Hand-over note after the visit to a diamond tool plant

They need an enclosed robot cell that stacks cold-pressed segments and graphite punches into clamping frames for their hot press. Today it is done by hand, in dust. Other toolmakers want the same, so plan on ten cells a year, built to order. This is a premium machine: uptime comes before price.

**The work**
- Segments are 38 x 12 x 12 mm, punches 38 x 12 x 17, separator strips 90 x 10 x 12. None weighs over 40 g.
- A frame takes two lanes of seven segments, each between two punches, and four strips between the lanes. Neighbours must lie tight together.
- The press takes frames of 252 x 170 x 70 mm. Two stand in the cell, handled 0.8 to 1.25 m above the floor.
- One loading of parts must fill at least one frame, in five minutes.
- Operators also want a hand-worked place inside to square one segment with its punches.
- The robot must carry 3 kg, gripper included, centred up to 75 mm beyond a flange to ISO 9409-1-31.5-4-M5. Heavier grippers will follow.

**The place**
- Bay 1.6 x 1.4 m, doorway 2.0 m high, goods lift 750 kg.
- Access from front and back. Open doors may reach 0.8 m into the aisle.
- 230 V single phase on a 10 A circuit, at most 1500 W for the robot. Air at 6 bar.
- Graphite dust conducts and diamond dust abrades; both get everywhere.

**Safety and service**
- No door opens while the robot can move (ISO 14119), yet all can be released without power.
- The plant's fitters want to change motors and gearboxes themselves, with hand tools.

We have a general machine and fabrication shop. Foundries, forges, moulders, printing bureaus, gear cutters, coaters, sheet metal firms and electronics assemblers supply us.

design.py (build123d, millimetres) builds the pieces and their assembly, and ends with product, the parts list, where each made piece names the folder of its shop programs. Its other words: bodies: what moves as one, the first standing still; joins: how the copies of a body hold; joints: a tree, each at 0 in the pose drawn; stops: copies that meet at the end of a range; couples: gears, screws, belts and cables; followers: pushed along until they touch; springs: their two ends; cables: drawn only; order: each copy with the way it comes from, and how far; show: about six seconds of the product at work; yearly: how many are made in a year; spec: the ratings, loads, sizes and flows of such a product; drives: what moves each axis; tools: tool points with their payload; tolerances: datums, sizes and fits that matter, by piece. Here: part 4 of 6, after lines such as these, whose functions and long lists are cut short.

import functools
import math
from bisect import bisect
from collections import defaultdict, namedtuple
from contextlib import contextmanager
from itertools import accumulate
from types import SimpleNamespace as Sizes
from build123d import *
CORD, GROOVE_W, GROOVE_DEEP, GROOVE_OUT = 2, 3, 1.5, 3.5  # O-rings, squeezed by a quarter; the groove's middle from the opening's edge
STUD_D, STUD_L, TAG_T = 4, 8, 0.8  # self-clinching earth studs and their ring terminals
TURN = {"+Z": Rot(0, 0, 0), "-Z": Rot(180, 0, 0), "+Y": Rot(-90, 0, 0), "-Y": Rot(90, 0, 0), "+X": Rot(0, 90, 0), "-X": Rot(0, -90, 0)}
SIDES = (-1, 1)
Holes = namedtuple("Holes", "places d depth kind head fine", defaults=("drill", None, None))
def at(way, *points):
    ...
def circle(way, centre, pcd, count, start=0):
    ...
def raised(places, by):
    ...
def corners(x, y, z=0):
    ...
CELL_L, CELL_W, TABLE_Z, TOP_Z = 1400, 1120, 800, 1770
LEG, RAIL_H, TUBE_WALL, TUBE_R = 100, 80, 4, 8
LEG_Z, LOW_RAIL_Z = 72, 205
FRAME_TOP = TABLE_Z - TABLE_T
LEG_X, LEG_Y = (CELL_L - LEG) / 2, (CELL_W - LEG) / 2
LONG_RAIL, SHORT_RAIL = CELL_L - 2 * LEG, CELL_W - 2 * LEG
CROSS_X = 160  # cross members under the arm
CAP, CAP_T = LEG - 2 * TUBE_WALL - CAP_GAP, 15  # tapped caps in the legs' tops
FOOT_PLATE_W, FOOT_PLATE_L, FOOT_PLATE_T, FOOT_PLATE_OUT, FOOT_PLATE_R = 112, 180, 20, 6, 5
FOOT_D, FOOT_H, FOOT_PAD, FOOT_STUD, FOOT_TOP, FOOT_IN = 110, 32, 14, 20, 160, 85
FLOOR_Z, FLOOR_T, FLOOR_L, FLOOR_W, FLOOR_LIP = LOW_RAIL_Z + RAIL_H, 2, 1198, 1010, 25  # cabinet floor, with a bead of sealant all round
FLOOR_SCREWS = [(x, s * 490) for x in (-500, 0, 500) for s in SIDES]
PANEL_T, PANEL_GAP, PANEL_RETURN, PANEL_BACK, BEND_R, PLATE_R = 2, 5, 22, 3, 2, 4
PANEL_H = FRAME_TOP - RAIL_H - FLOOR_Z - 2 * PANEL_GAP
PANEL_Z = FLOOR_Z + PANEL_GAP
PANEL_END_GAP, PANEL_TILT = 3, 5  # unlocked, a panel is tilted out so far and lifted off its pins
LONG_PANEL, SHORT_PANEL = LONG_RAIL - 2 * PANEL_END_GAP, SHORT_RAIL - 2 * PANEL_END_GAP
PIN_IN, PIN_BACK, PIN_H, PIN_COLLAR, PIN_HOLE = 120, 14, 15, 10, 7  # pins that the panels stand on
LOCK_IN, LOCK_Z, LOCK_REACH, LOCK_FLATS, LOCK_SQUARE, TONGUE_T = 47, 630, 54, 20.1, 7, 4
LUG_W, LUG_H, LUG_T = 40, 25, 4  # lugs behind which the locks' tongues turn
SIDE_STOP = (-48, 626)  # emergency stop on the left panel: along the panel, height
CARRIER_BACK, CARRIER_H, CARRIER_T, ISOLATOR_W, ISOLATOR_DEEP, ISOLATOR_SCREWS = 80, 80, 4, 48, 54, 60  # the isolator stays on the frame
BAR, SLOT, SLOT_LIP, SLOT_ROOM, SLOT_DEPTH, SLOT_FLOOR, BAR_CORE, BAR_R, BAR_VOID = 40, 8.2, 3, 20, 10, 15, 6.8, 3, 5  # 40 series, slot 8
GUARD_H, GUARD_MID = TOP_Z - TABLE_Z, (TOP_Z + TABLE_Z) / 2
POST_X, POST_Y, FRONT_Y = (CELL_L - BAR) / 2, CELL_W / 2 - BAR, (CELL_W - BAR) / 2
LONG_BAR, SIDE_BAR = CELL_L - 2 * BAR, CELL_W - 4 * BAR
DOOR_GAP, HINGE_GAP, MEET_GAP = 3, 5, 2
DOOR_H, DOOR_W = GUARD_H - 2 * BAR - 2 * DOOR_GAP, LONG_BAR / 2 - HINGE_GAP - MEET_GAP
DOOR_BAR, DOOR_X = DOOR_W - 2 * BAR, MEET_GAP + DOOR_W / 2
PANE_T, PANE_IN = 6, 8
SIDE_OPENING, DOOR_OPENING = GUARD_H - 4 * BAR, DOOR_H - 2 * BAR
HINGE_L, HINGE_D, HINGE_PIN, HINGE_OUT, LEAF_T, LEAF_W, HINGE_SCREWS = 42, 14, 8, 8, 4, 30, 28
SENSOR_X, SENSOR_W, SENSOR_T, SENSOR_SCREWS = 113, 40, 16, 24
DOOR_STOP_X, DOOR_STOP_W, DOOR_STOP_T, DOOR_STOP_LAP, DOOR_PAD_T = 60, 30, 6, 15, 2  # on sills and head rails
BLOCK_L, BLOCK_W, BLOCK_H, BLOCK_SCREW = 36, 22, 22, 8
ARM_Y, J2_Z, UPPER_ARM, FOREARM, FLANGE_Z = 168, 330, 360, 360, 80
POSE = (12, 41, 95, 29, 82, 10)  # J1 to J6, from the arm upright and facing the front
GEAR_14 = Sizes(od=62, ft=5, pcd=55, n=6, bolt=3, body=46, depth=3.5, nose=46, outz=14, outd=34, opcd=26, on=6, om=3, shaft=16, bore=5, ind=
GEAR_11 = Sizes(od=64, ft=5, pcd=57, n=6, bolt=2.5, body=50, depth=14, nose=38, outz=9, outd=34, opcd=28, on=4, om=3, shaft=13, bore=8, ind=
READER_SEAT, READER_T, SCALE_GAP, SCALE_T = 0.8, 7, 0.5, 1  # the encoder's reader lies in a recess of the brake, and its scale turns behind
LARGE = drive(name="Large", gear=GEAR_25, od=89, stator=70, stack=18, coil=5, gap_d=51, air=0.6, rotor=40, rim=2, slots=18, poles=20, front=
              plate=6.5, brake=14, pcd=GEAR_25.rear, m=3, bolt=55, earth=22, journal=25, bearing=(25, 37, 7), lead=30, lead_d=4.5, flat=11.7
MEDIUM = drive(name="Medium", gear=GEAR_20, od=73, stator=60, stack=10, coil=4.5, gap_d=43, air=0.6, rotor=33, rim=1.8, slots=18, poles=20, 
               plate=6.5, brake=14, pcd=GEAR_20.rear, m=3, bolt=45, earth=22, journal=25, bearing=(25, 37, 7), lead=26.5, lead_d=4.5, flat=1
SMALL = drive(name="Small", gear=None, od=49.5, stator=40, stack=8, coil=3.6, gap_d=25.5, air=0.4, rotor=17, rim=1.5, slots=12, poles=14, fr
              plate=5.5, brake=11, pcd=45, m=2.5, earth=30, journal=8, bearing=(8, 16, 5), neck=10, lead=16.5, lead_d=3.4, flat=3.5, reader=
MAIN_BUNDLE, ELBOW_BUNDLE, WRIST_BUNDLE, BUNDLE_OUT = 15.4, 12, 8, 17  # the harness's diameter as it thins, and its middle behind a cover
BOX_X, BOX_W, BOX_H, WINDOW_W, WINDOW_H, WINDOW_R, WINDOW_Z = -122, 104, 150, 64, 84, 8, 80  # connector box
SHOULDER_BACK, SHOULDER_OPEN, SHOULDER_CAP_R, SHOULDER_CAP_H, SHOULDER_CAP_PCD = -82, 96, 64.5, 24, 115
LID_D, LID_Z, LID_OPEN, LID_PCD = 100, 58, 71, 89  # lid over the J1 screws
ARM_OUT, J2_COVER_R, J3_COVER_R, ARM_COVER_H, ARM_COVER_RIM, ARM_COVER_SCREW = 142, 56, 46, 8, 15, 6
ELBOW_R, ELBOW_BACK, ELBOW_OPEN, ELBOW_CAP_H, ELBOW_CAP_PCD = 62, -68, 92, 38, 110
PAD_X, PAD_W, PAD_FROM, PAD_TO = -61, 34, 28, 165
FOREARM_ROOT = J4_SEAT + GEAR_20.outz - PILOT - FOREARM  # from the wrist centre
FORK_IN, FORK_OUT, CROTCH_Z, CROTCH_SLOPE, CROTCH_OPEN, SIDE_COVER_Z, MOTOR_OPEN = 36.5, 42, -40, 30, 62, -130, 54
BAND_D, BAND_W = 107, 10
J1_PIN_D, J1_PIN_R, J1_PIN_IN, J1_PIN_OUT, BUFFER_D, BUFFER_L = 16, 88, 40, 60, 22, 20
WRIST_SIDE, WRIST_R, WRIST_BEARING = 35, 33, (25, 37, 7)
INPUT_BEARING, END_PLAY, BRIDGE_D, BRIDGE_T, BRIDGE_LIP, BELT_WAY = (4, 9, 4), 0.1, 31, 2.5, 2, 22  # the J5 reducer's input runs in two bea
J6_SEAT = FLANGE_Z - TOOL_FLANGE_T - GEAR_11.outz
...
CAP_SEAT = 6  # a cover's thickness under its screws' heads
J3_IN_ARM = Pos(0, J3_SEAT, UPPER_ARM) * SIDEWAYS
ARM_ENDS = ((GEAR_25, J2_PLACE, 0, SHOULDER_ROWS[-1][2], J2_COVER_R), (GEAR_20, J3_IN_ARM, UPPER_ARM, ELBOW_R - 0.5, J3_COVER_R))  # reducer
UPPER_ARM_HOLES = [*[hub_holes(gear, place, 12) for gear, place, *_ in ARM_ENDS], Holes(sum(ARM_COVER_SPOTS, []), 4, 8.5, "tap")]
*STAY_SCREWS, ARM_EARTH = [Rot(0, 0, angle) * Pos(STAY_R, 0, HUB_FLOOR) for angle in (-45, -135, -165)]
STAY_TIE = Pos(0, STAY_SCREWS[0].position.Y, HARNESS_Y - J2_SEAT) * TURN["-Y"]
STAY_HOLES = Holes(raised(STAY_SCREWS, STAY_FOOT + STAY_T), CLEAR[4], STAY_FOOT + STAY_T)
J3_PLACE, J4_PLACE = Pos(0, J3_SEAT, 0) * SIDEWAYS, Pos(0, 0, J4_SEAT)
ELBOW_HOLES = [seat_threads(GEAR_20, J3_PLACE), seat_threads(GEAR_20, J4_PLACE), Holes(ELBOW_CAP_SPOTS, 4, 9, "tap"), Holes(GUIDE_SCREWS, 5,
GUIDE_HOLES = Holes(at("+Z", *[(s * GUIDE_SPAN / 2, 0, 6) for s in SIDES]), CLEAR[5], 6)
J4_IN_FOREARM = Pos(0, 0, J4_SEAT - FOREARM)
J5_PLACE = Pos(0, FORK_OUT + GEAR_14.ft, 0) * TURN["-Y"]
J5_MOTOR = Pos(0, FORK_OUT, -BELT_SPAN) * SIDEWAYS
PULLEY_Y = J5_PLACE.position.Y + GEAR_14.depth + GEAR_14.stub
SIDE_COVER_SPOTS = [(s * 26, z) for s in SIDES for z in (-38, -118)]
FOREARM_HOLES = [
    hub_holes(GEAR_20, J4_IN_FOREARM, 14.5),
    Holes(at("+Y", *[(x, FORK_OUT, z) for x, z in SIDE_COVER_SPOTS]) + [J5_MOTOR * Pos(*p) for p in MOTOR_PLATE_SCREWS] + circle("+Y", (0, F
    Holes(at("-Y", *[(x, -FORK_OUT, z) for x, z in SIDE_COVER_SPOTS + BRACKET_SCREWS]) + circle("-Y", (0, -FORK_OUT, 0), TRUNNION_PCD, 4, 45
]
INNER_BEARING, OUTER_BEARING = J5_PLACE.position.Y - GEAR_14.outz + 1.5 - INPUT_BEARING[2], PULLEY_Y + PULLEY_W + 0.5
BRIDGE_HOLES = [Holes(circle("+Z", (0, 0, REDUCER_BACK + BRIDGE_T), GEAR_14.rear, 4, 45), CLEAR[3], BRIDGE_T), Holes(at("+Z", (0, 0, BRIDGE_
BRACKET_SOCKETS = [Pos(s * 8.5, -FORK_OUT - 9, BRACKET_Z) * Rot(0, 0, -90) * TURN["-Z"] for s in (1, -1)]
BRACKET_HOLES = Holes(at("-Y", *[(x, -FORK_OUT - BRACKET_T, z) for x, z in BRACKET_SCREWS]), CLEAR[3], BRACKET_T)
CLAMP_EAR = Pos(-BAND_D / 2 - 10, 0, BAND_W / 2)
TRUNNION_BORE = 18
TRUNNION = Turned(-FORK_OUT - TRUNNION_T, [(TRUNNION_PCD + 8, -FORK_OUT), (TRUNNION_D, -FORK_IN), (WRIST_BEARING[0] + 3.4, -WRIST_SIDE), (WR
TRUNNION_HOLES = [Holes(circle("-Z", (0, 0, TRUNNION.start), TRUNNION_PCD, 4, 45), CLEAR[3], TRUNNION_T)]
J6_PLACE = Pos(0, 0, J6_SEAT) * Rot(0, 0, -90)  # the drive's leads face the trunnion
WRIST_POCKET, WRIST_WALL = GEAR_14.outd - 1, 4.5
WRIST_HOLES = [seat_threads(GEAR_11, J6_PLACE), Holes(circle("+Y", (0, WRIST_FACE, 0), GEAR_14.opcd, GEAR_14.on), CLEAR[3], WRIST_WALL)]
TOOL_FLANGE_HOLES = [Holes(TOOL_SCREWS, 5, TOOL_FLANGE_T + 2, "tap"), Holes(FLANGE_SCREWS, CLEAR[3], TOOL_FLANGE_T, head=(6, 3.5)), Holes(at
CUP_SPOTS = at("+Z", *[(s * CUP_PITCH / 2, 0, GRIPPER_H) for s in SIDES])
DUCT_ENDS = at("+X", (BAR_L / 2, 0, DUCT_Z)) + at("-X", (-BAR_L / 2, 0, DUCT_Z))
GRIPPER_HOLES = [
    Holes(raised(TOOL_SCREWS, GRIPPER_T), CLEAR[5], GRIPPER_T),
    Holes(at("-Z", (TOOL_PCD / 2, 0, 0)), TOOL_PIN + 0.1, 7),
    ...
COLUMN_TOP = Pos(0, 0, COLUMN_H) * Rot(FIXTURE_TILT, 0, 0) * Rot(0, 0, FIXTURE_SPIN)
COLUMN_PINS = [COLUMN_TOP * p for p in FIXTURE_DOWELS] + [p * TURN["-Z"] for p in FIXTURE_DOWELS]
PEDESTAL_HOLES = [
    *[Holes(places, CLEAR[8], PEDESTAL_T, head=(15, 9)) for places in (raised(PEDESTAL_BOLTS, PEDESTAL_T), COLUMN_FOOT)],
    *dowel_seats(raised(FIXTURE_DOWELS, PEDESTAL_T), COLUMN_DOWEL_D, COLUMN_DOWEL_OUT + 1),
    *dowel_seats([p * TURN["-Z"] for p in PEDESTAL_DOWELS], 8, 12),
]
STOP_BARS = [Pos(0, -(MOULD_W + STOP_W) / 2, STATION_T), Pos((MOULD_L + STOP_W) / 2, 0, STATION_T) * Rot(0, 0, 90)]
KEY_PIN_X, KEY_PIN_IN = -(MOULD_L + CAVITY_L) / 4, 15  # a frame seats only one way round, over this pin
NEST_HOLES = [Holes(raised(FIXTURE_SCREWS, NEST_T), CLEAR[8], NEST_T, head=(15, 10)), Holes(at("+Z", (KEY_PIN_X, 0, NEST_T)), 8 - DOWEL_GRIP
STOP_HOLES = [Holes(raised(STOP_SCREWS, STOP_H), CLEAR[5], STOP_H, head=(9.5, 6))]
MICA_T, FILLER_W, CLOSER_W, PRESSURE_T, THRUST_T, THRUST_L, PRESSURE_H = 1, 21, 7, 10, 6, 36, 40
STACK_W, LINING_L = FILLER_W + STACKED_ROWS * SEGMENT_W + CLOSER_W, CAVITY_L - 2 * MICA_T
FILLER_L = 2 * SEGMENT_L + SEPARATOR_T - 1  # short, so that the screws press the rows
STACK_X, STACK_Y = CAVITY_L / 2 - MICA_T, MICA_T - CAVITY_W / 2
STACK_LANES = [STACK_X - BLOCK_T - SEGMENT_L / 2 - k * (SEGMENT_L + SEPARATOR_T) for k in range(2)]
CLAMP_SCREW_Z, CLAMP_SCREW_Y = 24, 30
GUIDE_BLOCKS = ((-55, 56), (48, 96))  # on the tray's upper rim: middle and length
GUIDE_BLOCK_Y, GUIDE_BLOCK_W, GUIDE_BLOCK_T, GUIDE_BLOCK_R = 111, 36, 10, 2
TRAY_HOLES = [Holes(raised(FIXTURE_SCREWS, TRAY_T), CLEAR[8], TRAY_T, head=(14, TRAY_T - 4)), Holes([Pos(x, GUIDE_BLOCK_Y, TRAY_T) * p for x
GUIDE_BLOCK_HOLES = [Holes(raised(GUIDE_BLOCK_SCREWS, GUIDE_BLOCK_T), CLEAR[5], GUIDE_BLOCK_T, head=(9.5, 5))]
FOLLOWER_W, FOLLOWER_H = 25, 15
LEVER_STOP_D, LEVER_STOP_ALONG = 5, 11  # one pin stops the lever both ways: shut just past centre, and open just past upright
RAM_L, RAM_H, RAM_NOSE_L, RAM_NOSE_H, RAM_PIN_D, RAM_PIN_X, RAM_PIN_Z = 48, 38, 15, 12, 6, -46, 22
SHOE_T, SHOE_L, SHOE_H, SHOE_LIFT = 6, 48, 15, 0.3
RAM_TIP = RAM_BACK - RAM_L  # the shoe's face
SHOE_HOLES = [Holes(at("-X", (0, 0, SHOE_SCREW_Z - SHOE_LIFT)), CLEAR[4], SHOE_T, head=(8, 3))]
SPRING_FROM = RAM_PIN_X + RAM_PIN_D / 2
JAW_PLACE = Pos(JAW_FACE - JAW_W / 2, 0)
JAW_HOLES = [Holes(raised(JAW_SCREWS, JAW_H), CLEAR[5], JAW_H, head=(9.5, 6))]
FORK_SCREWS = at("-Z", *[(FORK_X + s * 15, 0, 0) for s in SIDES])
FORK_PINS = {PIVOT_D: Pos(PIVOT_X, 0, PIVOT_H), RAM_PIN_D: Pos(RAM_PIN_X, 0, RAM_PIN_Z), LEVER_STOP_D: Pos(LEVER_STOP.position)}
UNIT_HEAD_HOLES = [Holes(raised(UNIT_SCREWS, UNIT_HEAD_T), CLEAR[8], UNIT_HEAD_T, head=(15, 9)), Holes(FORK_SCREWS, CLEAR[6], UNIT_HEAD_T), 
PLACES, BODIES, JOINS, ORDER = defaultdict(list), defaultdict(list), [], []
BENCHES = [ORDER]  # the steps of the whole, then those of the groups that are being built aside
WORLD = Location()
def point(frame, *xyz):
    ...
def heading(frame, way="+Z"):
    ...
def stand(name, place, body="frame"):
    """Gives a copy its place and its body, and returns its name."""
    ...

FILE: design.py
def bring(names, frame, way, travel):
    """One step of the order. A way is a direction of the frame, or a list of moves in it."""
    if isinstance(way, str):
        BENCHES[-1].append({"put": names, "from": heading(frame, way), "travel": travel})
    else:
        BENCHES[-1].append({"put": names, "path": [point(Pos(-frame.position) * frame, *move) for move in way]})


def put(name, places, body="frame", way="+Z", travel=60, **joins):
    """Brings copies along a way of their own frames; those that come the same way make one step. joins: press=copy, weld=copy ..."""
    names, steps = [], {}
    for place in places if isinstance(places, list) else [places]:
        names.append(copy := stand(name, place, body))
        steps.setdefault(tuple(round(v, 3) for v in heading(place, way)) if isinstance(way, str) else copy, (place, []))[1].append(copy)
        JOINS.extend([copy, other, how] for how, others in joins.items() for other in (others if isinstance(others, list) else [others]))
    for place, together in steps.values():
        bring(together, place, way, travel)
    return names if isinstance(places, list) else names[0]


def put_unit(parts, frame, way, travel):
    """The parts of one bought unit, each as (name, place, body)."""
    bring(names := [stand(*part) for part in parts], frame, way, travel)
    return names


@contextmanager
def aside(name, frame, way, travel=0):
    BENCHES.append([])
    yield
    steps = BENCHES.pop()
    BENCHES[-1].append({"group": name, "steps": steps})
    bring([f"@{name}"], frame, way, travel)


def nearest(name, place):
    return f"{name}-{1 + min(range(len(PLACES[name])), key=lambda k: (PLACES[name][k].position - place.position).length)}"


def screw(d, length, frame, holes, body="frame", kind="Cap screw"):
    """Screws in the holes of a piece that stands at the frame. On the arm each goes in with threadlocker, which also seals its hole."""
    spots = raised(holes.places, -holes.head[1] if holes.head else 0) if isinstance(holes, Holes) else holes
    return put(f"{kind} M{d}x{length}", [frame * p for p in spots], body, travel=length + 2)


def copies(name, piece):
    return [place * piece for place in PLACES[name]]


# ---------------------------------------------------------------- base frame and cabinet

WALLS = {"back": Pos(0, LEG_Y), "front": Rot(0, 0, 180) * Pos(0, LEG_Y), "left": Rot(0, 0, 90) * Pos(0, LEG_X), "right": Rot(0, 0, -90) * Pos(0, LEG_X)}  # y points out
PANEL_PLACES = {side: wall * Plane((0, LEG / 2 - PANEL_BACK, PANEL_Z), x_dir=(-1, 0, 0), z_dir=(0, 1, 0)).location for side, wall in WALLS.items()}
FLOOR = Pos(0, 0, FLOOR_Z)
CONTROLLER = FLOOR * Pos(*CONTROLLER_AT, FLOOR_T)
BACKPLATE = FLOOR * Pos(BACKPLATE_X, BACKPLATE_Y, FLOOR_T)
ON_BACKPLATE = BACKPLATE * TURN["-Y"]  # x along, y up, z toward the front
RAIL_DEVICES = {name: (name, ON_BACKPLATE * Pos(x, DIN_Z)) for name, (x, *_) in DEVICES.items()}
RAIL_DEVICES |= {f"Second {name.lower()}": (name, RAIL_DEVICES[name][1] * Pos(DEVICES[name][1] + 5, 0)) for name in ("Contactor", "Earth block")}
AIR_PLACES = {name: Pos(LEG_X, LEG_Y, LEG_Z) * Rot(0, 0, 180) * ON_SERVICE_LEG * Pos(0, height) for name, (height, _) in AIR_UNITS.items()}
EARTHS = {}  # where each earth wire's ring terminal lies
CONTROLS = {  # panel, spot, the plate under it, and what is behind it
    "Small stop head": ("front", STATION_SPOTS[0], PANEL_T, "Stop contacts"),
    "Reset button": ("front", STATION_SPOTS[1], PANEL_T, "Button contacts"),
    "Door button": ("front", STATION_SPOTS[2], PANEL_T, "Button contacts"),
    "Start button": ("front", BUTTON_SPOTS[0], 0, "Button contacts"),
    "Pause button": ("front", BUTTON_SPOTS[1], 0, "Button contacts"),
    "Halt button": ("front", BUTTON_SPOTS[2], 0, "Button contacts"),
    "Stop head": ("left", on_panel(*SIDE_STOP), 0, "Stop contacts"),
    "Switch knob": ("left", SWITCH_SPOT, PANEL_T, "Panel nut M22"),
}
COLLARS = {"Button contacts": "Button collar", "Stop contacts": "Stop collar", "Panel nut M22": "Switch collar"}
ISOLATOR = PANEL_PLACES["left"] * Pos(*SWITCH_SPOT, -CARRIER_BACK)
LOCKS = {f"{side} lock {k + 1}": (side, spot) for side in WALLS for k, spot in enumerate(lock_spots(PANELS[side][0]))}


def weld_frame():
    stands = {(x > 0, y > 0): put("Service leg" if min(x, y) > 0 else "Leg", Pos(x, y, LEG_Z) * Rot(0, 0, 180 * (x > 0)), travel=800) for x, y, _ in corners(LEG_X, LEG_Y)}

    def leg_by(place):
        return stands[place.position.X > 0, place.position.Y > 0]

    upper = {}
    for side, wall in WALLS.items():
        name, length = ("Long rail", LONG_RAIL) if side in ("front", "back") else ("Short rail", SHORT_RAIL)
        legs = [leg_by(wall * Pos(s * length / 2, 0)) for s in SIDES]
        _, upper[side] = put(name, [wall * Pos(0, 0, LOW_RAIL_Z + RAIL_H / 2), wall * Pos(0, 0, FRAME_TOP - RAIL_H / 2) * Rot(0, 180, 0)], way="+Y", travel=LEG + 10, weld=legs)
        put("Lock lug", [PANEL_PLACES[side] * Pos(x, PANEL_H + PANEL_GAP, -PANEL_RETURN - LUG_T) for x, _ in lock_spots(PANELS[side][0])], weld=upper[side])
    put("Short rail", [Pos(s * CROSS_X, 0, FRAME_TOP - RAIL_H / 2) * Rot(0, 0, 90) * Rot(0, 180, 0) for s in SIDES], way="-Z", travel=LEG, weld=[upper["front"], upper["back"]])
    put("Switch carrier", ISOLATOR * Pos(0, 0, -CARRIER_T), weld=leg_by(ISOLATOR))
    for x, y, _ in corners(LEG_X, LEG_Y):
        leg, plate = leg_by(Pos(x, y)), Pos(x, y, LEG_Z - FOOT_PLATE_T) * Rot(0, 0, 180 * (y < 0))
        put("Leg cap", Pos(x, y, FRAME_TOP - CAP_T), weld=leg)
        put("Foot plate", plate, way="-Z", weld=leg)
        foot = Pos(*point(plate, 0, -FOOT_IN)[:2])
        put_unit([("Levelling foot", foot), ("Foot pad", foot)], foot, "-Z", FOOT_TOP)
        put("Nut M20", foot * Pos(0, 0, LEG_Z), travel=FOOT_TOP - LEG_Z + 2)


def fit_earth_stud(name, sheet, place):
    """Stud, ring terminal and nut; the coat is masked round the stud."""
    put("Clinch stud", place, way="-Z", travel=STUD_L + 2, press=sheet)
    put("Earth tag", EARTHS.setdefault(name, place * Pos(0, 0, PANEL_T)), travel=STUD_L)
    put("Nut M4", EARTHS[name] * Pos(0, 0, TAG_T), travel=STUD_L)


def fit_earth_screw(name, place, body="frame", tag="Earth tag"):
    put(tag, EARTHS.setdefault(name, place), body, travel=20)
    screw(STUD_D, 6, place, [Pos(0, 0, TAG_T)], body, "Button screw")


def fit_cabinet():
    with aside("cabinet", WORLD, [(0, 0, 8), (0, -CELL_W, 0)]):
        floor = put("Cabinet floor", FLOOR)
        put("Clinch nut M5", [FLOOR * Pos(*spot) * TURN["-Z"] for spot in FLOOR_NUTS], travel=5, press=floor)
        fit_earth_stud("floor", floor, FLOOR * Pos(*FLOOR_STUD))
        put("Controller", CONTROLLER, travel=200)
        screw(5, 6, CONTROLLER, at("+Z", *[(x, y, 2) for x, y, _ in CONTROLLER_SCREWS]), kind="Button screw")
        with aside("mounting plate", BACKPLATE, "+Z", 60):
            plate, behind = put("Mounting plate", BACKPLATE), ON_BACKPLATE * Pos(0, 0, -FLOOR_T)
            put("Clinch nut M5", [behind * Pos(*spot) * TURN["-Z"] for spot in DIN_SCREWS], travel=5, press=plate)
            fit_earth_stud("mounting plate", plate, behind * Pos(*PLATE_STUD))
        screw(5, 6, BACKPLATE, at("+Z", *[(x, y, FLOOR_T) for x, y in BACKPLATE_SCREWS]), kind="Button screw")
        rail = put("DIN rail", ON_BACKPLATE * Pos(DIN_X, DIN_Z))
        screw(5, 6, ON_BACKPLATE, at("+Z", *[(x, z, 1) for x, z in DIN_SCREWS]), kind="Button screw")
        for name, place in RAIL_DEVICES.values():
            put(name, place, travel=20, snap=rail)
    screw(4, 6, FLOOR, at("+Z", *[(x, y, FLOOR_T) for x, y in FLOOR_SCREWS]), kind="Button screw")
    fit_earth_screw("frame", Pos(-LEG_X, LEG_Y, LEG_Z) * LEG_HOLES[0].places[0] * Rot(0, 0, 180))
    for name, spot in (("Gland M25", MAINS_INLET), ("Triple gland M25", AIR_INLET)):
        put(name, FLOOR * Pos(*spot) * TURN["-Z"], travel=120)
    put("Gland nut", [FLOOR * Pos(*spot, FLOOR_T) for spot in (MAINS_INLET, AIR_INLET)], travel=20)
    for name, spot in SERVICE_SOCKETS.items():
        put(f"{name.capitalize()} socket", FLOOR * Pos(*spot) * TURN["-Z"], travel=100)
        put("Panel nut M22", FLOOR * Pos(*spot, FLOOR_T), travel=20)
    put("Main switch", ISOLATOR)
    screw(4, 6, ISOLATOR, raised(CARRIER_HOLES[0].places, 2 - CARRIER_T), kind="Button screw")
    for name, place in AIR_PLACES.items():
        put(name, place)
        screw(5, 8, place, air_screws(name), kind="Button screw")


def fit_panel(side):
    face, length = PANEL_PLACES[side], PANELS[side][0]
    put("Panel pin", [face * Pos(x, -PANEL_GAP, -PIN_BACK) * TURN["+Y"] for x in pin_spots(length)], travel=12)
    locks = {name: face * Pos(*spot) for name, (where, spot) in LOCKS.items() if where == side}
    with aside(f"{side} panel", face, [(0, PIN_H + 1, 0), (0, 0, 120)]):
        sheet = put(f"{side.capitalize()} panel", face)
        put("Long panel seal" if length == LONG_PANEL else "Short panel seal", face, way="-Z", glue=sheet)
        fit_earth_stud(side, sheet, face * Pos(0, 0, -PIN_BACK) * TURN["+Y"] * Rot(0, 0, 90))
        if side == "front":
            put("Control plate", face * Pos(*STATION_SPOTS[1]))
        if side == "left":
            put("Clinch nut M4", [face * Pos(*spot, -PANEL_T) * TURN["-Z"] for spot in SWITCH_PLATE_NUTS], travel=5, press=sheet)
            put("Switch plate", plate := face * Pos(*SWITCH_PLATE_SPOT))
            screw(4, 6, plate, at("+Z", *[(*p, PANEL_T) for p in SWITCH_PLATE_SCREWS]), kind="Button screw")
        if side == "back":
            put("Clinch nut M4", [face * Pos(*spot, -PANEL_T) * TURN["-Z"] for spot in EXCHANGER_NUTS], travel=5, press=sheet)
            put("Heat exchanger", exchanger := face * Pos(*EXCHANGER_SPOT), travel=80)
            screw(4, 6, exchanger, at("+Z", *[(*p, PANEL_T) for p in EXCHANGER_SCREWS]), kind="Button screw")
        for head, (where, spot, under, behind) in CONTROLS.items():
            if where == side:
                seat = face * Pos(*spot, under)
                put_unit([(COLLARS[behind], seat, "frame"), (head, seat, head.lower())], face, "+Z", 60)
                put(behind, face * Pos(*spot, -PANEL_T - (0 if behind in CONTACTS else 4)), way="-Z")
        for name, place in locks.items():
            put_unit([("Lock barrel", place, "frame"), ("Lock insert", place, name)], face, "+Z", 60)
            put("Panel nut M22", place * Pos(0, 0, -PANEL_T) * TURN["-Z"])
    ORDER[-1]["turn"] = {"at": point(face, 0, 0, PIN_COLLAR / 2 - PIN_BACK), "axis": heading(face, "+X"), "angle": PANEL_TILT}
    for name, place in locks.items():
        put("Lock tongue", place, name, [(0, 0, -LEG), (0, PANEL_H, 0)])  # from above, before the table goes on
        put("Button screw M5x8", place * Pos(0, 0, -LOCK_L - TONGUE_T) * TURN["-Z"], name, [(0, 0, LEG), (0, -PANEL_H, 0)])


def fit_table():
    table = Pos(0, 0, FRAME_TOP)
    with aside("table", table, "+Z", 100):
        top = put("Table", table)
        put("Dowel 5x12", TEACH_DOWEL * Pos(0, 0, -6), press=top)
        put("Teach block", Pos(*TEACH_AT, TABLE_Z))
        screw(6, 30, table, at("-Z", (*TEACH_AT, 0)))
        fit_earth_screw("table", table * TABLE_HOLES[-1].places[0])
        for x, y, d in TABLE_DUCTS:
            put(f"Grommet {d}", Pos(x, y, TABLE_Z), press=top)
        put("Dowel 8x24", raised([ARM * p for p in ARM_DOWELS] + TABLE_DOWELS, -14), press=top)
    screw(12, 35, table, TABLE_HOLES[0], kind="Sunk screw")


# ---------------------------------------------------------------- arm

F1 = ARM * Rot(0, 0, POSE[0]) * Pos(0, 0, J2_Z)
F2 = F1 * Rot(0, POSE[1], 0)
F3 = F2 * Pos(0, 0, UPPER_ARM) * Rot(0, POSE[2], 0)
F4 = F3 * Pos(0, 0, FOREARM) * Rot(0, 0, POSE[3])
F5 = F4 * Rot(0, POSE[4], 0)
F6 = F5 * Pos(0, 0, FLANGE_Z) * Rot(0, 0, POSE[5])
LINKS = {"frame": ARM, "shoulder": F1, "upper arm": F2, "elbow": F3, "forearm": F4, "wrist": F5, "flange": F6}
CONNECTORS = ARM * Plane((BOX_X, 0, WINDOW_Z), x_dir=(0, -1, 0), z_dir=(-1, 0, 0)).location
HOSE_CLAMP = F4 * Pos(0, 0, FOREARM_ROOT + 1) * Rot(0, 0, CLAMP_ANGLE)
J5_ROTOR, J6_ROTOR = F4 * J5_MOTOR, F5 * J6_PLACE * Pos(0, 0, -GEAR_11.depth)
AIR_FITTING, VACUUM_SENSOR = F6 * DUCT_ENDS[1] * Rot(0, 0, 90), F6 * DUCT_ENDS[0]

# Each axis: its drive and reducer, the link that holds the reducer and its seat there, the link on the output and the seat as that link has it.
# Rated torque is the motor's, geared at 65 % efficiency, or the reducer's if that is less.
Joint = namedtuple("Joint", "drive reducer holder seat carried output ratio rated peak speed")
AXES = {
    "J1": Joint(LARGE, "Main", "frame", ARM * J1_PLACE, "shoulder", F1 * J1_IN_SHOULDER, -100, 81, 157, 250),
    "J2": Joint(LARGE, "Main", "shoulder", F1 * J2_PLACE, "upper arm", F2 * J2_PLACE, -100, 81, 157, 250),
    "J3": Joint(MEDIUM, "Elbow", "elbow", F3 * J3_PLACE, "upper arm", F2 * J3_IN_ARM, 100, 32.5, 82, 250),
    "J4": Joint(MEDIUM, "Roll", "elbow", F3 * J4_PLACE, "forearm", F4 * J4_IN_FOREARM, -50, 16, 45, 320),
    "J5": Joint(SMALL, "Bend", "forearm", F4 * J5_PLACE, "wrist", F5 * J5_PLACE, -100, 5.4, 17, 300),
    "J6": Joint(SMALL, "Twist", "wrist", F5 * J6_PLACE, "flange", F6 * Pos(0, 0, J6_SEAT - FLANGE_Z), -50, 3.2, 8.3, 420),
}
MOTORS, GEARS, SOCKETS, COVERS = {}, {}, {}, {}  # each axis's stator and rotor; its wave generator and flexspline; the place and body of its two sockets; its encoder's cover
BEARINGS = {25: 6805, 8: 688, 4: 684}
MOTOR_SPINS = {"J1": 90, "J2": 0, "J3": 180, "J4": 180}  # a hollow motor is bolted on with its saddle toward the harness
COVER_NAMES = {"J3": "Elbow", "J5": "Bend"}


def rotor_place(axis):
    return {"J5": J5_ROTOR, "J6": J6_ROTOR}.get(axis) or AXES[axis].seat * Rot(0, 0, MOTOR_SPINS[axis])


def fit_bearing(bore_d, place, still, turning, way="-Z", travel=60):
    return put_unit([(f"Bearing {BEARINGS[bore_d]} outer ring", place, still), (f"Bearing {BEARINGS[bore_d]} inner ring", place, turning)], place, way, travel)


def fit_reducer(axis, turning, spin=0):
    j = AXES[axis]
    parts = [(f"{j.reducer} circular spline", j.seat, j.holder), (f"{j.reducer} flexspline", j.output, j.carried), (f"{j.reducer} wave generator", j.seat * Rot(0, 0, spin), turning)]
    GEARS[axis] = put_unit(parts, j.seat, "+Z" if axis != "J5" else "-Z", 40)[:0:-1]


def fit_sockets(axis, places, body, wall):
    SOCKETS[axis] = [(place, body) for place in places]
    for name, place in zip(("Drive socket", "Encoder socket"), places):
        put(name, place, body, travel=12, snap=wall)


def build_motor(axis):
    """Motor, brake and encoder, stacked from the back."""
    d, still, turning, place = AXES[axis].drive, AXES[axis].holder, f"{axis} rotor", rotor_place(axis)
    housing = put(f"{d.name} motor housing", place, still, "-Z")
    with aside(f"{axis} shaft", place, "-Z", 60):
        shaft = put(f"{d.name} rotor shaft", place, turning)
        if d.gear:
            put(f"Dowel {d.gear.im}x8", raised([place * p for p in shaft_holes(d)[0].places], -SHAFT_DOWEL_IN), turning, travel=12, press=shaft)
        else:
            outer, inner = fit_bearing(d.journal, place * Pos(0, 0, -d.bearing[2]), still, turning, "+Z", 30)
            JOINS.extend([[outer, housing, "glue"], [inner, shaft, "press"]])
    ends = [(f"{d.name} windings", place * p, still) for p in at("+Z", (0, 0, d.stack_front)) + at("-Z", (0, 0, d.stack_back))]
    stator, rotor, *_ = put_unit([(f"{d.name} stator", place, still), (f"{d.name} rotor", place, turning), *ends], place, "-Z", 80)  # with a shim in the air gap
    outer, inner = fit_bearing(d.journal, place * Pos(0, 0, d.bearing_back), still, turning)
    plate = put(f"{d.name} end plate", place, still, "-Z")
    JOINS.extend([[rotor, shaft, "glue"], [stator, housing, "glue"], [outer, plate, "glue"], [inner, shaft, "press"]])
    put(f"Lead sleeve {d.lead_d}", place * Pos(d.lead, 0, d.plate_back), still, "-Z", 12, glue=plate)
    put_unit([(f"{d.name} brake", place, still), (f"{d.name} brake disc", place, turning)], place, "-Z", 40)
    screw(d.m, 25 if d.gear else 20, place, raised(brake_spots(d, d.brake_back), -d.m - 1), still)
    put(f"Motor earth tag M{d.m}", tag := place * motor_tag(d), still, travel=20)
    screw(d.m, 30 if d.gear else 25, tag, [Pos(0, 0, TAG_T)], still)
    brake_screw, scale_screw = [raised(holes.places, 4 - holes.depth) for holes in hub_screws(d)]
    screw(3, 4, place, brake_screw, turning, "Set screw")
    put_unit([(f"{d.name} encoder reader", place, still), (f"{d.name} encoder scale", place, turning)], place, "-Z", 20)
    screw(2.5, 12, place, reader_spots(d, d.brake_back - READER_T), still)
    screw(3, 4, place, scale_screw, turning, "Set screw")
    MOTORS[axis] = [stator, rotor]


def cover_motor(axis):
    """J4 and J6 lie too deep for a hand: their leads run on, to sockets at an opening."""
    d, still, place = AXES[axis].drive, AXES[axis].holder, rotor_place(axis)
    COVERS[axis] = put(f"{COVER_NAMES.get(axis, d.name)} encoder cover", place, still, "-Z", 150 if d.gear else 30)
    screw(2.5, 10, place, cover_spots(d, d.brake_back - 4), still)
    if axis not in ("J4", "J6"):
        fit_sockets(axis, [place * p for p in socket_places(d)], still, COVERS[axis])


def fit_hollow_drive(axis, link):
    j = AXES[axis]
    gear = j.drive.gear
    with aside(f"{axis} drive", j.seat, "+Z", 150):
        fit_reducer(axis, f"{axis} rotor", MOTOR_SPINS[axis])
        with aside(f"{axis} motor", j.seat, "-Z", 20):
            build_motor(axis)
        screw(3, j.drive.bolt, j.seat, rear_spots(gear, j.drive.plate_back), j.holder)
        cover_motor(axis)
    screw(gear.bolt, 16 if gear.bolt == 4 else 14, j.seat, flange_spots(gear, gear.ft), j.holder)
    put(f"{j.drive.name} joint seal", j.seat, j.holder, travel=20, press=link)


def tie_harness(bundle, place, body, rest):
    BENCHES[-1].append({"put": [tie := stand(f"Cable tie {bundle}", place, body)], "in_place": "tied"})
    JOINS.append([tie, rest, "tie"])


def seal(opening, place, body):
    """The O-ring round an opening, under the cover that stands at the place."""
    size = round(opening + 2 * GROOVE_OUT - CORD)
    put(f"O-ring {size}x{CORD}", place * Pos(0, 0, GROOVE_DEEP / 2), body, travel=20)


def close(name, place, holes, length, body, d=4):
    put(name, place, body)
    screw(d, length, place, holes, body)


def build_elbow():
    elbow = put("Elbow", F3, "elbow")
    fit_hollow_drive("J3", elbow)
    fit_hollow_drive("J4", elbow)
    fit_sockets("J4", [rotor_place("J3") * p for p in SHELF_SOCKETS], "elbow", COVERS["J3"])
    put("Gland M20", F3 * ELBOW_HOLES[-1].places[0], "elbow")
    close("Hose guide", F3 * Pos(PAD_X, 0, GUIDE_Z) * TURN["-X"], GUIDE_HOLES, 16, "elbow", 5)

def build_wrist():
    j5, j6 = AXES["J5"], AXES["J6"]
    put("Wrist", F5, "wrist", travel=110)
    driven = j5.seat * Rot(0, 0, 90) * Pos(0, 0, -GEAR_14.depth - GEAR_14.stub) * TURN["-Z"]
    with aside("J5 reducer", j5.seat, "-Z", 40):
        fit_reducer("J5", "J5 pulley", 90)
        put("Bend felt ring", j5.seat * Pos(0, 0, GEAR_14.outz - 3), "forearm", travel=20, glue="Bend circular spline-1")
        shaft = put("Bend input shaft", F4 * SIDEWAYS, "J5 pulley", "-Z", 40, press=GEARS["J5"][0])
        _, inner = fit_bearing(INPUT_BEARING[0], F5 * SIDEWAYS * Pos(0, 0, INNER_BEARING), "wrist", "J5 pulley", "-Z", 15)
    JOINS.append([inner, shaft, "glue"])
    screw(3, 10, j5.seat, [p * TURN["-Z"] for p in flange_spots(GEAR_14)], "forearm")
    screw(3, 10, F5, [p * Pos(0, 0, -WRIST_WALL) * TURN["-Z"] for p in WRIST_HOLES[1].places], "wrist")
    with aside("trunnion", F4 * SIDEWAYS, "-Z", 30):
        trunnion = put("Trunnion", F4 * SIDEWAYS, "forearm")
        _, inner = fit_bearing(WRIST_BEARING[0], F5 * SIDEWAYS * Pos(0, 0, -WRIST_SIDE), "wrist", "forearm", "+Z", 15)  # sealed, 2RS: it shuts the wrist against dust
    JOINS.append([inner, trunnion, "glue"])
    screw(3, 8, F4 * SIDEWAYS, TRUNNION_HOLES[0], "forearm")
    with aside("J6 drive", j6.seat, "+Z", 90):  # its two leads go ahead of it, and out through the trunnion
        build_motor("J6")
        cover_motor("J6")
        fit_reducer("J6", "J6 rotor")
        screw(3, 25, j6.seat, motor_spots(GEAR_11.ft), "wrist")
    screw(2.5, 10, j6.seat, flange_spots(GEAR_11, GEAR_11.ft), "wrist")
    put(f"Grommet {TRUNNION_BORE}", F4 * Pos(0, TRUNNION.start, 0) * TURN["-Y"], "forearm", travel=20, press=trunnion)
    bracket = put("Socket bracket", F4, "forearm", "-Y", 20)
    screw(3, 8, F4, BRACKET_HOLES, "forearm")
    fit_sockets("J6", [F4 * p for p in BRACKET_SOCKETS], "forearm", bracket)

    put("Reducer pulley", driven, "J5 pulley", travel=20)
    screw(2.5, 10, driven, raised(PULLEY_SCREWS, -PULLEY_SINK), "J5 pulley")
    _, inner = fit_bearing(INPUT_BEARING[0], F4 * SIDEWAYS * Pos(0, 0, OUTER_BEARING), "forearm", "J5 pulley", "+Z", 15)
    JOINS.append([inner, shaft, "glue"])
    with aside("J5 drive", J5_ROTOR, "+Z", 110):
        build_motor("J5")
        cover_motor("J5")
        put("Motor pulley", pulley := J5_ROTOR * Pos(0, 0, PULLEY_Y - FORK_OUT), "J5 rotor", travel=25)
        screw(4, 4, pulley, raised(PULLEY_SET_SCREW.places, FLAT - 4), "J5 rotor", "Set screw")
        close("Motor plate", J5_ROTOR, motor_spots(MOTOR_PLATE_T), 8, "forearm", 3)
    BENCHES[-1].append({"put": [stand("Belt", driven * Pos(0, 0, PULLEY_W / 2) * Rot(0, 0, 180), "forearm")], "in_place": "wound"})
    close("Pulley bridge", F4 * SIDEWAYS, BRIDGE_HOLES[0], 8, "forearm", 3)
    screw(3, 8, J5_ROTOR, at("+Z", *[(*p, MOTOR_PLATE_T) for p in MOTOR_PLATE_SCREWS]), "forearm")
    tie_harness(WRIST_BUNDLE, J5_ROTOR * FINGER_TIE, "forearm", COVERS["J5"])
    for side in (F4, F4 * Rot(0, 0, 180)):  # each on a bead of liquid gasket, which is not drawn
        put("Forearm cover", side, "forearm", "+Y", 40)
        screw(3, 10, side, at("+Y", *[(x, FORK_OUT + 5, z) for x, z in SIDE_COVER_SPOTS]), "forearm")


def close_arm():
    """Once the harness is threaded from the base and plugged in: its ties, and the covers over them."""
    for axis, bundle in (("J1", MAIN_BUNDLE), ("J2", MAIN_BUNDLE), ("J3", ELBOW_BUNDLE)):
        tie_harness(bundle, rotor_place(axis) * cover_tie(AXES[axis].drive), AXES[axis].holder, COVERS[axis])
    tie_harness(MAIN_BUNDLE, F2 * J2_PLACE * STAY_TIE, "upper arm", "Harness stay-1")
    for link, back, opening, pcd in (("shoulder", SHOULDER_BACK, SHOULDER_OPEN, SHOULDER_CAP_PCD), ("elbow", ELBOW_BACK, ELBOW_OPEN, ELBOW_CAP_PCD)):
        seal(opening, cap := LINKS[link] * Pos(0, back, 0) * TURN["-Y"], link)
        close(f"{link.capitalize()} cap", cap, circle("+Z", (0, 0, CAP_SEAT), pcd, 4, 45), 14, link)
    for name, (_, _, z, _, r) in zip(("J2 cover", "J3 cover"), ARM_ENDS):
        seal(2 * (r - ARM_COVER_RIM), cover := F2 * Pos(0, ARM_OUT, z) * SIDEWAYS, "upper arm")
        close(name, cover, circle("+Z", (0, 0, 3), 2 * (r - ARM_COVER_SCREW), 4, 45), 10, "upper arm")


def build_gripper():
    with aside("tool flange", F6, "+Z", 15):
        flange = put("Tool flange", F6, "flange")
        put("Dowel 5x12", F6 * Pos(TOOL_PCD / 2, 0, -6), "flange", travel=15, press=flange)  # m6 in the standard's H7, and shut in by the gripper
    screw(3, 10, F6, TOOL_FLANGE_HOLES[1], "flange")
    close("Gripper", F6, GRIPPER_HOLES[0], 14, "flange", 5)
    put("Air fitting", AIR_FITTING, "flange", travel=10)
    put("Vacuum sensor", VACUUM_SENSOR, "flange", travel=10)
    for spot in CUP_SPOTS:
        put_unit([("Cup fitting", F6 * spot, "flange"), ("Suction cup", F6 * spot, "flange")], F6, "+Z", 10)


def build_arm():
    base = put("Arm base", ARM)
    fit_earth_screw("arm", ARM * BASE_HOLES[-1].places[0])
    fit_hollow_drive("J1", base)
    put("Window ring", CONNECTORS * Pos(0, 0, -GROOVE_DEEP / 2), travel=20)
    with aside("connector plate", CONNECTORS, "+Z", BATTERY_L + 10):
        put("Connector plate", CONNECTORS)
        screw(STUD_D, 10, CONNECTORS, [Pos(*PLATE_EARTH, PLATE_T)], kind="Button screw")
        put("Upright earth tag", EARTHS.setdefault("connector plate", CONNECTORS * Pos(*PLATE_EARTH) * TURN["-Z"] * Rot(0, 0, 120)), travel=20)
        put("Nut M4", EARTHS["connector plate"] * Pos(0, 0, TAG_T), travel=20)
        for name, (x, y, d) in PORTS.items():
            put(f"{name.capitalize()} connector", CONNECTORS * Pos(x, y, PLATE_T))
            put(f"Panel nut M{d}", CONNECTORS * Pos(x, y) * TURN["-Z"], travel=15)
        put_unit([("Release collar", RELEASE, "frame"), ("Release button", RELEASE, "release button")], RELEASE, "+Z", 30)
        put(f"Panel nut M{RELEASE_D}", CONNECTORS * Pos(*RELEASE_AT) * TURN["-Z"], travel=RELEASE_L)
        put("Battery holder", CONNECTORS * Pos(*BATTERY_AT, PLATE_T), travel=BATTERY_L + 2)
        put(f"Panel nut M{BATTERY_D}", CONNECTORS * Pos(*BATTERY_AT) * TURN["-Z"], travel=BATTERY_L)
        spots = [CONNECTORS * Pos(*p) for p in BASE_BOARD_SCREWS]
        put("Standoff M3", raised(spots, -STANDOFF), way="-Z")
        screw(3, 8, WORLD, raised(spots, PLATE_T))
        put("Brake board", BRAKE_BOARD)
        screw(3, 6, BRAKE_BOARD, at("+Z", *[(x, 0, BOARD_T) for x, _ in BASE_BOARD_SCREWS]))
    screw(4, 10, CONNECTORS, at("+Z", *[(*p, PLATE_T) for p in PLATE_SCREWS]), kind="Button screw")

    with aside("shoulder", F1, "+Z", J1_PIN_OUT + 50):
        shoulder = put("Shoulder", F1, "shoulder")
        with aside("stop pin", F1 * J1_PIN, "-Z", J1_PIN_IN + 5):  # later it comes out with J1 turned off the connector box
            pin = put("Stop pin", F1 * J1_PIN, "shoulder")
            put("Stop buffer", F1 * J1_PIN, "shoulder", travel=J1_PIN_IN + J1_PIN_OUT + 5, press=pin)
        screw(6, 20, F1, EAR_HOLE, "shoulder")
    screw(4, 16, F1, SHOULDER_HOLES[1], "shoulder")
    fit_hollow_drive("J2", shoulder)
    seal(LID_OPEN, F1 * Pos(0, 0, LID_Z), "shoulder")
    close("Shoulder lid", F1, raised(LID_SPOTS, CAP_SEAT), 14, "shoulder")
    put("Upper arm", F2, "upper arm", "+Y")
    screw(4, 16, F2, UPPER_ARM_HOLES[0], "upper arm")
    fit_earth_screw("upper arm", F2 * J2_PLACE * Pos(ARM_EARTH.position) * Rot(0, 0, 180), "upper arm", "Upright earth tag")
    close("Harness stay", F2 * J2_PLACE, STAY_HOLES, 16, "upper arm")
    with aside("elbow", F3, "-Y", 60):
        build_elbow()
    screw(4, 16, F2, UPPER_ARM_HOLES[1], "upper arm")

    with aside("forearm", F4, "+Z", 30):
        forearm = put("Forearm", F4, "forearm")
        with aside("hose clamp", HOSE_CLAMP, "-Z", 30):
            put("Hose clamp", HOSE_CLAMP, "forearm", clamp=forearm)
            put("Hose gland", HOSE_CLAMP * Pos(CLAMP_R, 0) * TURN["-Z"], "forearm", travel=20)
            put("Hose gland nut", HOSE_CLAMP * Pos(CLAMP_R, 0, BAND_W), "forearm", travel=10)
        screw(4, 20, HOSE_CLAMP, [CLAMP_EAR * SIDEWAYS * Pos(0, 0, 8)], "forearm")
        put("Nut M4", HOSE_CLAMP * CLAMP_EAR * TURN["-Y"] * Pos(0, 0, 8), "forearm", travel=10)
    screw(4, 16, F4, FOREARM_HOLES[0], "forearm")
    put("Fork plug", F4, "forearm", travel=110, glue=forearm)
    build_wrist()
    close_arm()
    build_gripper()


BRAKE_BOARD = CONNECTORS * Pos(0, BASE_BOARD_Y, -STANDOFF) * Rot(0, 180, 0)
RELEASE = CONNECTORS * Pos(*RELEASE_AT, PLATE_T)

# ---------------------------------------------------------------- fixtures

FIXTURES = [p * Pos(0, 0, PEDESTAL_T) * COLUMN_TOP for p in PEDESTALS]
UNIT_TOP = UNIT * Pos(0, 0, STAND_H + UNIT_HEAD_T)
LEVER = UNIT_TOP * Pos(PIVOT_X, 0, PIVOT_H) * Rot(0, LEVER_DROOP, 0) * TURN["-Y"]
RAM, RAM_SPRING = UNIT_TOP * TURN["-Y"], UNIT_TOP * Pos(SPRING_FROM, 0, RAM_PIN_Z) * TURN["+X"]
STACK = [
    ("Mica end plate", MICA_T), ("Graphite block", BLOCK_T), ("Stacked row", SEGMENT_L), ("Graphite separator", SEPARATOR_T),
    ("Stacked row", SEGMENT_L), ("Graphite block", BLOCK_T), ("Mica end plate", MICA_T), ("Pressure plate", PRESSURE_T),
]
LANE_STACK = [("Stacked row", STACKED_ROWS * SEGMENT_W), ("Graphite closer", CLOSER_W), ("Mica pad", MICA_T), ("Thrust pad", THRUST_T)]


def stand_fixtures():
    for k, (pedestal, top) in enumerate(zip(PEDESTALS, FIXTURES)):
        with aside(f"pedestal {k + 1}", pedestal, "+Z", 30):
            column = put("Column", foot := pedestal * Pos(0, 0, PEDESTAL_T))
            put("Dowel 6x20", raised([foot * p for p in COLUMN_PINS], -COLUMN_DOWEL_IN), travel=20, press=column)
            put("Pedestal flange", pedestal, way="-Z")
            screw(8, 35, pedestal, PEDESTAL_HOLES[1])
        screw(8, 35, pedestal, PEDESTAL_HOLES[0])
        if k < len(FRAME_SPOTS):
            put("Station plate", top)
            close("Nest plate", nest := top * Pos(0, 0, STATION_T), NEST_HOLES[0], 40, "frame", 8)
            put("Dowel 8x24", nest * Pos(KEY_PIN_X, 0, NEST_T - KEY_PIN_IN), travel=20, press=f"Nest plate-{k + 1}")
            for name, spot in zip(("Long stop", "Short stop"), STOP_BARS):
                close(name, top * spot, STOP_HOLES[0], 40, "frame", 5)
            load_frame(top * Pos(0, 0, STATION_T + NEST_T), k + 1, full=k == 0)
        else:
            close("Tray", top, TRAY_HOLES[0], 16, "frame", 8)
            for name, (x, _) in zip(("Short tray block", "Long tray block"), GUIDE_BLOCKS):
                close(name, top * Pos(x, GUIDE_BLOCK_Y, TRAY_T), GUIDE_BLOCK_HOLES[0], 16, "frame", 5)
            tray, grey, green, blue = nearest("Tray", top), *[top * Pos(wall - load / 2, LANE_FROM, TRAY_FLOOR) for wall, load in LANE_LOADS]
            put("Separator row", grey, travel=30, rests=tray)
            row = put("Segment row", green, travel=30, rests=tray)
            put("Punch row", blue, travel=30, rests=tray)
            put("Follower", green * Pos(0, SEGMENT_ROWS * SEGMENT_W + FOLLOWER_W / 2), travel=30, rests=[tray, row])


def load_frame(nest, k, full):
    """A clamping frame and its stack, which is built from the lower right corner: each part leans on those below it and to its right."""
    plate = f"Nest plate-{k}"
    frame = put("Clamping frame", nest, travel=30, rests=[plate, f"Long stop-{k}", f"Short stop-{k}"])
    lining = put("Mica side plate", nest * Pos(0, STACK_Y - MICA_T / 2), travel=80, rests=[plate, frame])
    x, y, right, filler = CAVITY_L / 2, CAVITY_W / 2, [frame], None
    for name, length in STACK if full else STACK[:3]:
        lane, x = nest * Pos(x - length / 2, 0), x - length
        if name == "Stacked row":
            filler = filler or put("Graphite filler", lane * Pos((length - FILLER_L) / 2, STACK_Y + FILLER_W / 2), travel=80, rests=[plate, lining, *right])
            end, right = load_lane(lane, LANE_STACK if full else [("Started row", STARTED_ROWS * SEGMENT_W)], plate, filler)
            y = end if full else y
        elif name == "Graphite separator":
            strips = [plate]
            for z in range(0, STACK_H, SEPARATOR_H):
                strips.append(put(name, lane * Pos(0, STACK_Y + FILLER_W + SEPARATOR_L / 2, z), travel=80, rests=[strips[-1], filler, right[0]]))
            right = strips[1:]
        else:
            right = [put(name, lane * Pos(0, STACK_Y + STACK_W / 2), travel=80, rests=[plate, *right])]
    tip = x if full else -CAVITY_L / 2
    screw(10, 30, nest, at("+Y", *[(lane_x, y + 30, CLAMP_SCREW_Z) for lane_x in STACK_LANES]), kind="Set screw")
    screw(10, 40, nest, at("-X", *[(tip - 40, s * CLAMP_SCREW_Y, CLAMP_SCREW_Z) for s in SIDES]), kind="Set screw")


def load_lane(lane, parts, plate, filler):
    """One lane of a frame, up the slope from the filler. Returns where it ends, and its graphite parts."""
    y, stack = STACK_Y + FILLER_W, [filler]
    for name, width in parts:
        stack.append(put(name, lane * Pos(0, y if name.endswith("row") else y + width / 2), travel=80, rests=[plate, stack[-1]]))
        y += width
    return y, stack[1:3]


def stand_unit():
    put("Unit stand", UNIT)
    head = UNIT * Pos(0, 0, STAND_H)
    with aside("setting unit", head, "+Z", 30):
        put("Unit head", head)
        fork = put("Lever fork", UNIT_TOP)
        screw(6, 25, head, FORK_SCREWS)

        def pin(d):
            put(f"Dowel {d}x24", UNIT_TOP * FORK_PINS[d] * TURN["-Y"] * Pos(0, 0, -12), press=fork)

        with aside("ram", RAM, "+Y", 40):
            put("Ram", RAM, "ram")
            put("Ram shoe", shoe := UNIT_TOP * Pos(RAM_TIP, 0, SHOE_LIFT), "ram", "-X", 20)
            screw(4, 10, shoe, SHOE_HOLES[0], "ram", "Button screw")
            put("Ram spring", RAM_SPRING, way="+Y", travel=10)
        pin(RAM_PIN_D)
        pin(LEVER_STOP_D)
        lever = put("Lever", LEVER, "lever", "+Y")
        pin(PIVOT_D)
        put("Lever grip", LEVER, "lever", "+X", 110, press=lever)
        close("Jaw", UNIT_TOP * JAW_PLACE, JAW_HOLES[0], 16, "frame", 5)
        put("Jaw pad", UNIT_TOP * JAW_PLACE, glue="Jaw-1")
    screw(8, 160, head, UNIT_HEAD_HOLES[0])


# ---------------------------------------------------------------- guard

GUARD = Pos(0, 0, GUARD_MID)
DOORS = {"back right door": Rot(0, 0, 0), "front left door": Rot(0, 0, 180), "front right door": Rot(180, 0, 0), "back left door": Rot(0, 180, 0)}  # x toward the hinge, y outward
HINGE_AXIS = Pos(LONG_BAR / 2 - HINGE_GAP / 2, CELL_W / 2 + HINGE_OUT)
ALONG_X = Rot(0, 90, 0)


def in_slot(holes):
    """Where the screws of a profile's joint holes seat."""
    return raised(holes.places, -SLOT_DEPTH)


def glaze(opening, width, height, names, bars, body):
    """Gaskets and pane, into the bars at +x, -y and +y of an opening. Returns the gasket for the fourth bar."""
    edges = [opening * Rot(0, 0, a) * Pos(0, -reach / 2) * TURN["+Y"] for a, reach in ((90, width), (0, height), (180, height), (270, width))]
    for k, holder in enumerate(bars):
        put(names[k > 0], edges[k], body, travel=20, snap=holder)
    put(names[2], opening, body, "-X", width + 30)
    return put(names[0], edges[3], body, "-Z", 20)


def fit_leaves(name, leaves, body):
    put(name, leaves, body, "-X")
    screw(5, 20, WORLD, [leaf * p for leaf in leaves for p in LEAF_SCREWS], body, "Sunk screw")


def fit_blocks(outward):
    """The roof blocks on the side of the guard that faces this way."""
    blocks = [b for b in ROOF_BLOCKS if Vector(heading(b, "-Y")).get_angle(Vector(outward)) < 1]
    put("Roof block", blocks, way="+Y")
    screw(5, 25, WORLD, [b * p for b in blocks for p in raised(BLOCK_HOLE.places, -BLOCK_HOLE.head[1])])


def build_side(name, side):
    """Two posts, two rails and a pane, with +x outward."""
    corners_of_side = [side * q for q in (WORLD, Rot(180, 0, 0))]
    posts = [corner * Pos(POST_X, POST_Y) for corner in corners_of_side]
    with aside(name, side, "+X", 100):
        first = put("Post", posts[0])
        upper, lower = put("Side rail", [corner * Pos(POST_X, 0, GUARD_H / 2 - BAR) * Rot(90, 0, 0) for corner in corners_of_side], way="+X")
        screw(8, 90, posts[0], in_slot(POST_HOLES[1]))
        opening = side * Plane((POST_X, 0, 0), x_dir=(0, 1, 0), z_dir=(1, 0, 0)).location
        gasket = glaze(opening, SIDE_BAR, SIDE_OPENING, ("Post gasket", "Rail gasket", "Side pane"), (first, lower, upper), "frame")
        put("Post", posts[1], way="+Y", snap=gasket)
        screw(8, 90, posts[1], in_slot(POST_HOLES[1]))
        fit_leaves("Post leaf", [corner * HINGE_AXIS * Pos(0, 0, s * POST_LEAF_Z) * Rot(180, 0, 0) for corner in corners_of_side for s in SIDES], "frame")
        fit_blocks(heading(side, "+X"))


def hang_door(name, quarter):
    corner = GUARD * quarter
    door, up = corner * Pos(DOOR_X, FRONT_Y), round(heading(quarter)[2])
    with aside(name, door, "+Y", 100):
        stiles = [door * Rot(0, 0, a) * Pos((DOOR_W - BAR) / 2, 0) for a in (0, 180)]
        stile = put("Hinge stile", stiles[0], name)
        rails = [put("Door head rail" if s == up else "Door foot rail", door * Pos(0, 0, s * (DOOR_H - BAR) / 2) * ALONG_X, name, "+Y") for s in (1, -1)]
        screw(8, 45, stiles[0], in_slot(LOCK_STILE_HOLES[0]), name)
        gasket = glaze(glass := door * SIDEWAYS, DOOR_BAR, DOOR_OPENING, ("Stile gasket", "Door rail gasket", "Door pane"), (stile, *rails), name)
        put("Lock stile", stiles[1], name, "+X", snap=gasket)
        screw(8, 45, stiles[1], in_slot(LOCK_STILE_HOLES[0]), name)
        put("Handle", handle := glass * Pos((BAR - DOOR_W) / 2, 0, BAR / 2), name)
        screw(5, 25, handle, HANDLE_HOLES, name)
        fit_leaves("Door leaf", [corner * HINGE_AXIS * Pos(0, 0, s * DOOR_LEAF_Z) * Rot(0, 0, 180) for s in SIDES], name)
        put("Door actuator", actuator := sensor_place(quarter) * Pos(0, 0, -BAR - DOOR_GAP), name, "+Y")
        screw(5, 25, actuator, SENSOR_HOLES, name)
    pivot = point(corner * HINGE_AXIS, 0, 0)
    ORDER[-1]["turn"] = {"at": pivot, "axis": heading(corner, "-Z"), "angle": 90}  # it is hung while open
    for z in (POST_LEAF_Z, -DOOR_LEAF_Z):
        put("Hinge pin", pin := Pos(*pivot) * Pos(0, 0, z + HINGE_L / 2), travel=2 * HINGE_L + 2, press=nearest("Post leaf", pin))


def inside_rail(quarter, along, z):
    """A place on the inner face of a sill or head rail, so far from the middle toward a door's hinge; y points into the cell."""
    x, y, _ = point(quarter, along, CELL_W / 2 - BAR)
    return Pos(x, y, z) * Rot(0, 0, 180 * (y > 0))


def sensor_place(quarter):
    return inside_rail(quarter, SENSOR_X, TOP_Z - BAR / 2)


def fit_door_stops(side, z):
    for door in [name for name in DOORS if name.startswith(side)]:
        place = inside_rail(DOORS[door], DOOR_STOP_X, z) * Rot(0, 180 * (z > GUARD_MID), 0)
        put_unit([("Door stop", place), ("Door stop pad", place)], place, "+Y", 20)
        screw(5, 25, place, DOOR_STOP_HOLE)

def build_guard():
    build_side("right side", GUARD)
    build_side("left side", GUARD * Rot(0, 0, 180))
    for side, turn_round in (("back", WORLD), ("front", Rot(0, 0, 180))):
        sill = turn_round * Plane((0, FRONT_Y, TABLE_Z + BAR / 2), x_dir=(0, 1, 0), z_dir=(1, 0, 0)).location
        with aside(f"{side} sill", sill, "+X", 60):
            put("Sill", sill)
            fit_door_stops(side, sill.position.Z)
        screw(8, 45, sill, in_slot(SILL_HOLES[1]))
        head = turn_round * Plane((0, FRONT_Y, TOP_Z - BAR / 2), x_dir=(0, 1, 0), z_dir=(-1, 0, 0)).location
        with aside(f"{side} head rail", WORLD, "+Z", 100):
            put("Head rail", head)
            fit_blocks(heading(head, "+X"))
            fit_door_stops(side, head.position.Z)
    for post in PLACES["Post"]:
        screw(8, 45, post, in_slot(POST_HOLES[0]))
    for name, quarter in DOORS.items():
        hang_door(name, quarter)
        put_unit([("Door sensor", lock := sensor_place(quarter), "frame"), ("Door bolt", lock, f"{name} bolt"), ("Door release", lock * SIDEWAYS, f"{name} release")], lock, "+Z", 60)
        put("Cap screw M5x25", [lock * p for p in raised(SENSOR_HOLES.places, -SENSOR_HOLES.head[1])], way=[(0, 0, 40), (0, -80, 0)])
    put("Roof pane", Pos(0, 0, TOP_Z - (BAR - BLOCK_H - PANE_T) / 2))
    screw(5, 16, WORLD, raised(ROOF_SCREWS, PANE_T), kind="Button screw")


weld_frame()
fit_cabinet()
for cabinet_side in WALLS:
    fit_panel(cabinet_side)
fit_table()
stand_fixtures()
stand_unit()
with aside("arm", WORLD, [(0, 0, 12), [150 * v for v in heading(FIXTURES[1])], (0, 0, 300)]):  # off its dowels, then out of the frame
    build_arm()
for spot in raised(BASE_HOLES[1].places, -BASE_HOLES[1].head[1]):  # the rear two come in from the side, past the connector box
    put("Cap screw M10x30", ARM * spot, way="+Z" if spot.position.X > 0 else [(0, 0, 32), (0, spot.position.Y, 0), (0, 0, 700)], travel=32)
build_guard()


# ================================================================ cables

CABLES = []
BEND = 3.6  # radius of a cable's bends, in diameters


def on(frame, body, *points):
    return [(body, Vector(point(frame, *p))) for p in points]


def rounded(d, *runs):
    """Marks (body, point, direction) along straight runs between corners, each (body, point), which the cable rounds."""
    bodies, spots = zip(*[corner for run in runs for corner in run])
    legs = [b - a for a, b in zip(spots, spots[1:])]
    ways = [leg.normalized() for leg in legs]
    wants = [0, *[BEND * d * math.tan(math.radians(a.get_angle(b)) / 2) for a, b in zip(ways, ways[1:])], 0]
    shares = [min(1, leg.length / (a + b + 1e-6)) for leg, a, b in zip(legs, wants, wants[1:])]
    marks = [(bodies[0], spots[0], ways[0])]
    for k in range(1, len(legs)):
        back = wants[k] * min(shares[k - 1 : k + 1])
        marks += [(bodies[k], spots[k] - ways[k - 1] * back, ways[k - 1]), (bodies[k], spots[k] + ways[k] * back, ways[k])]
    return marks + [(bodies[-1], spots[-1], ways[-1])]


def free(count, *runs):
    """Marks along a free loop that these corners pull into shape."""
    bodies, spots = zip(*[corner for run in runs for corner in run])
    loop = Edge.make_bezier(*spots)
    return [(bodies[-1 if 2 * k > count else 0], loop @ (k / count), loop % (k / count)) for k in range(count + 1)]


def coiled(frame, body):
    """Marks along a spring coil about z, which a lead enters and leaves parallel to the axis."""
    rise = math.atan(COIL_PITCH / (2 * math.pi * COIL_R))
    slopes = [math.pi / 2 + (rise - math.pi / 2) * k / 3 for k in range(4)]
    flat = [(COIL_BEND * (1 - math.sin(a)), COIL_BEND * math.cos(a), a) for a in slopes]  # round the coil, along it, slope
    flat += [(flat[3][0] + k * math.pi * COIL_R / 3, flat[3][1] + k * COIL_PITCH / 6, rise) for k in range(1, 6 * COIL_TURNS + 1)]
    flat += [(flat[-1][0] + flat[3][0] - u, flat[-1][1] + flat[3][1] - z, a) for u, z, a in flat[2::-1]]
    places = [frame * Rot(0, 0, math.degrees(u / COIL_R)) * Pos(COIL_R, 0, z) * Rot(math.degrees(a), 0, 0) for u, z, a in flat]
    return [(body, place.position, Vector(heading(place, "+Y"))) for place in places]


def lay(d, finish, marks):
    kept = [m for m, after in zip(marks, marks[1:]) if (after[1] - m[1]).length > 1.5] + marks[-1:]
    CABLES.append({"d": d, "finish": finish, "through": [[body, [round(v, 2) for v in spot], [round(v, 4) for v in way]] for body, spot, way in kept]})


# ---------------------------------------------------------------- arm harness

# Each drive has a power bundle of six loose 600 V ETFE cores in a braid (phases, earth, brake), and a screened encoder cable of three pairs.
# They are fine-stranded and greased, and lie round the air line. They are tied once in each link, ahead of that link's plugs, so that
# a joint twists 240 to 500 mm of them and no plug is pulled. They pass the tubes with their plugs on, the power plugs first.
POWER_D, SIGNAL_D, EARTH_D = {"J3": 3.3, "J4": 3.3, "J5": 2.8, "J6": 2.8, "J2": 4, "J1": 4}, 2.5, 2.2
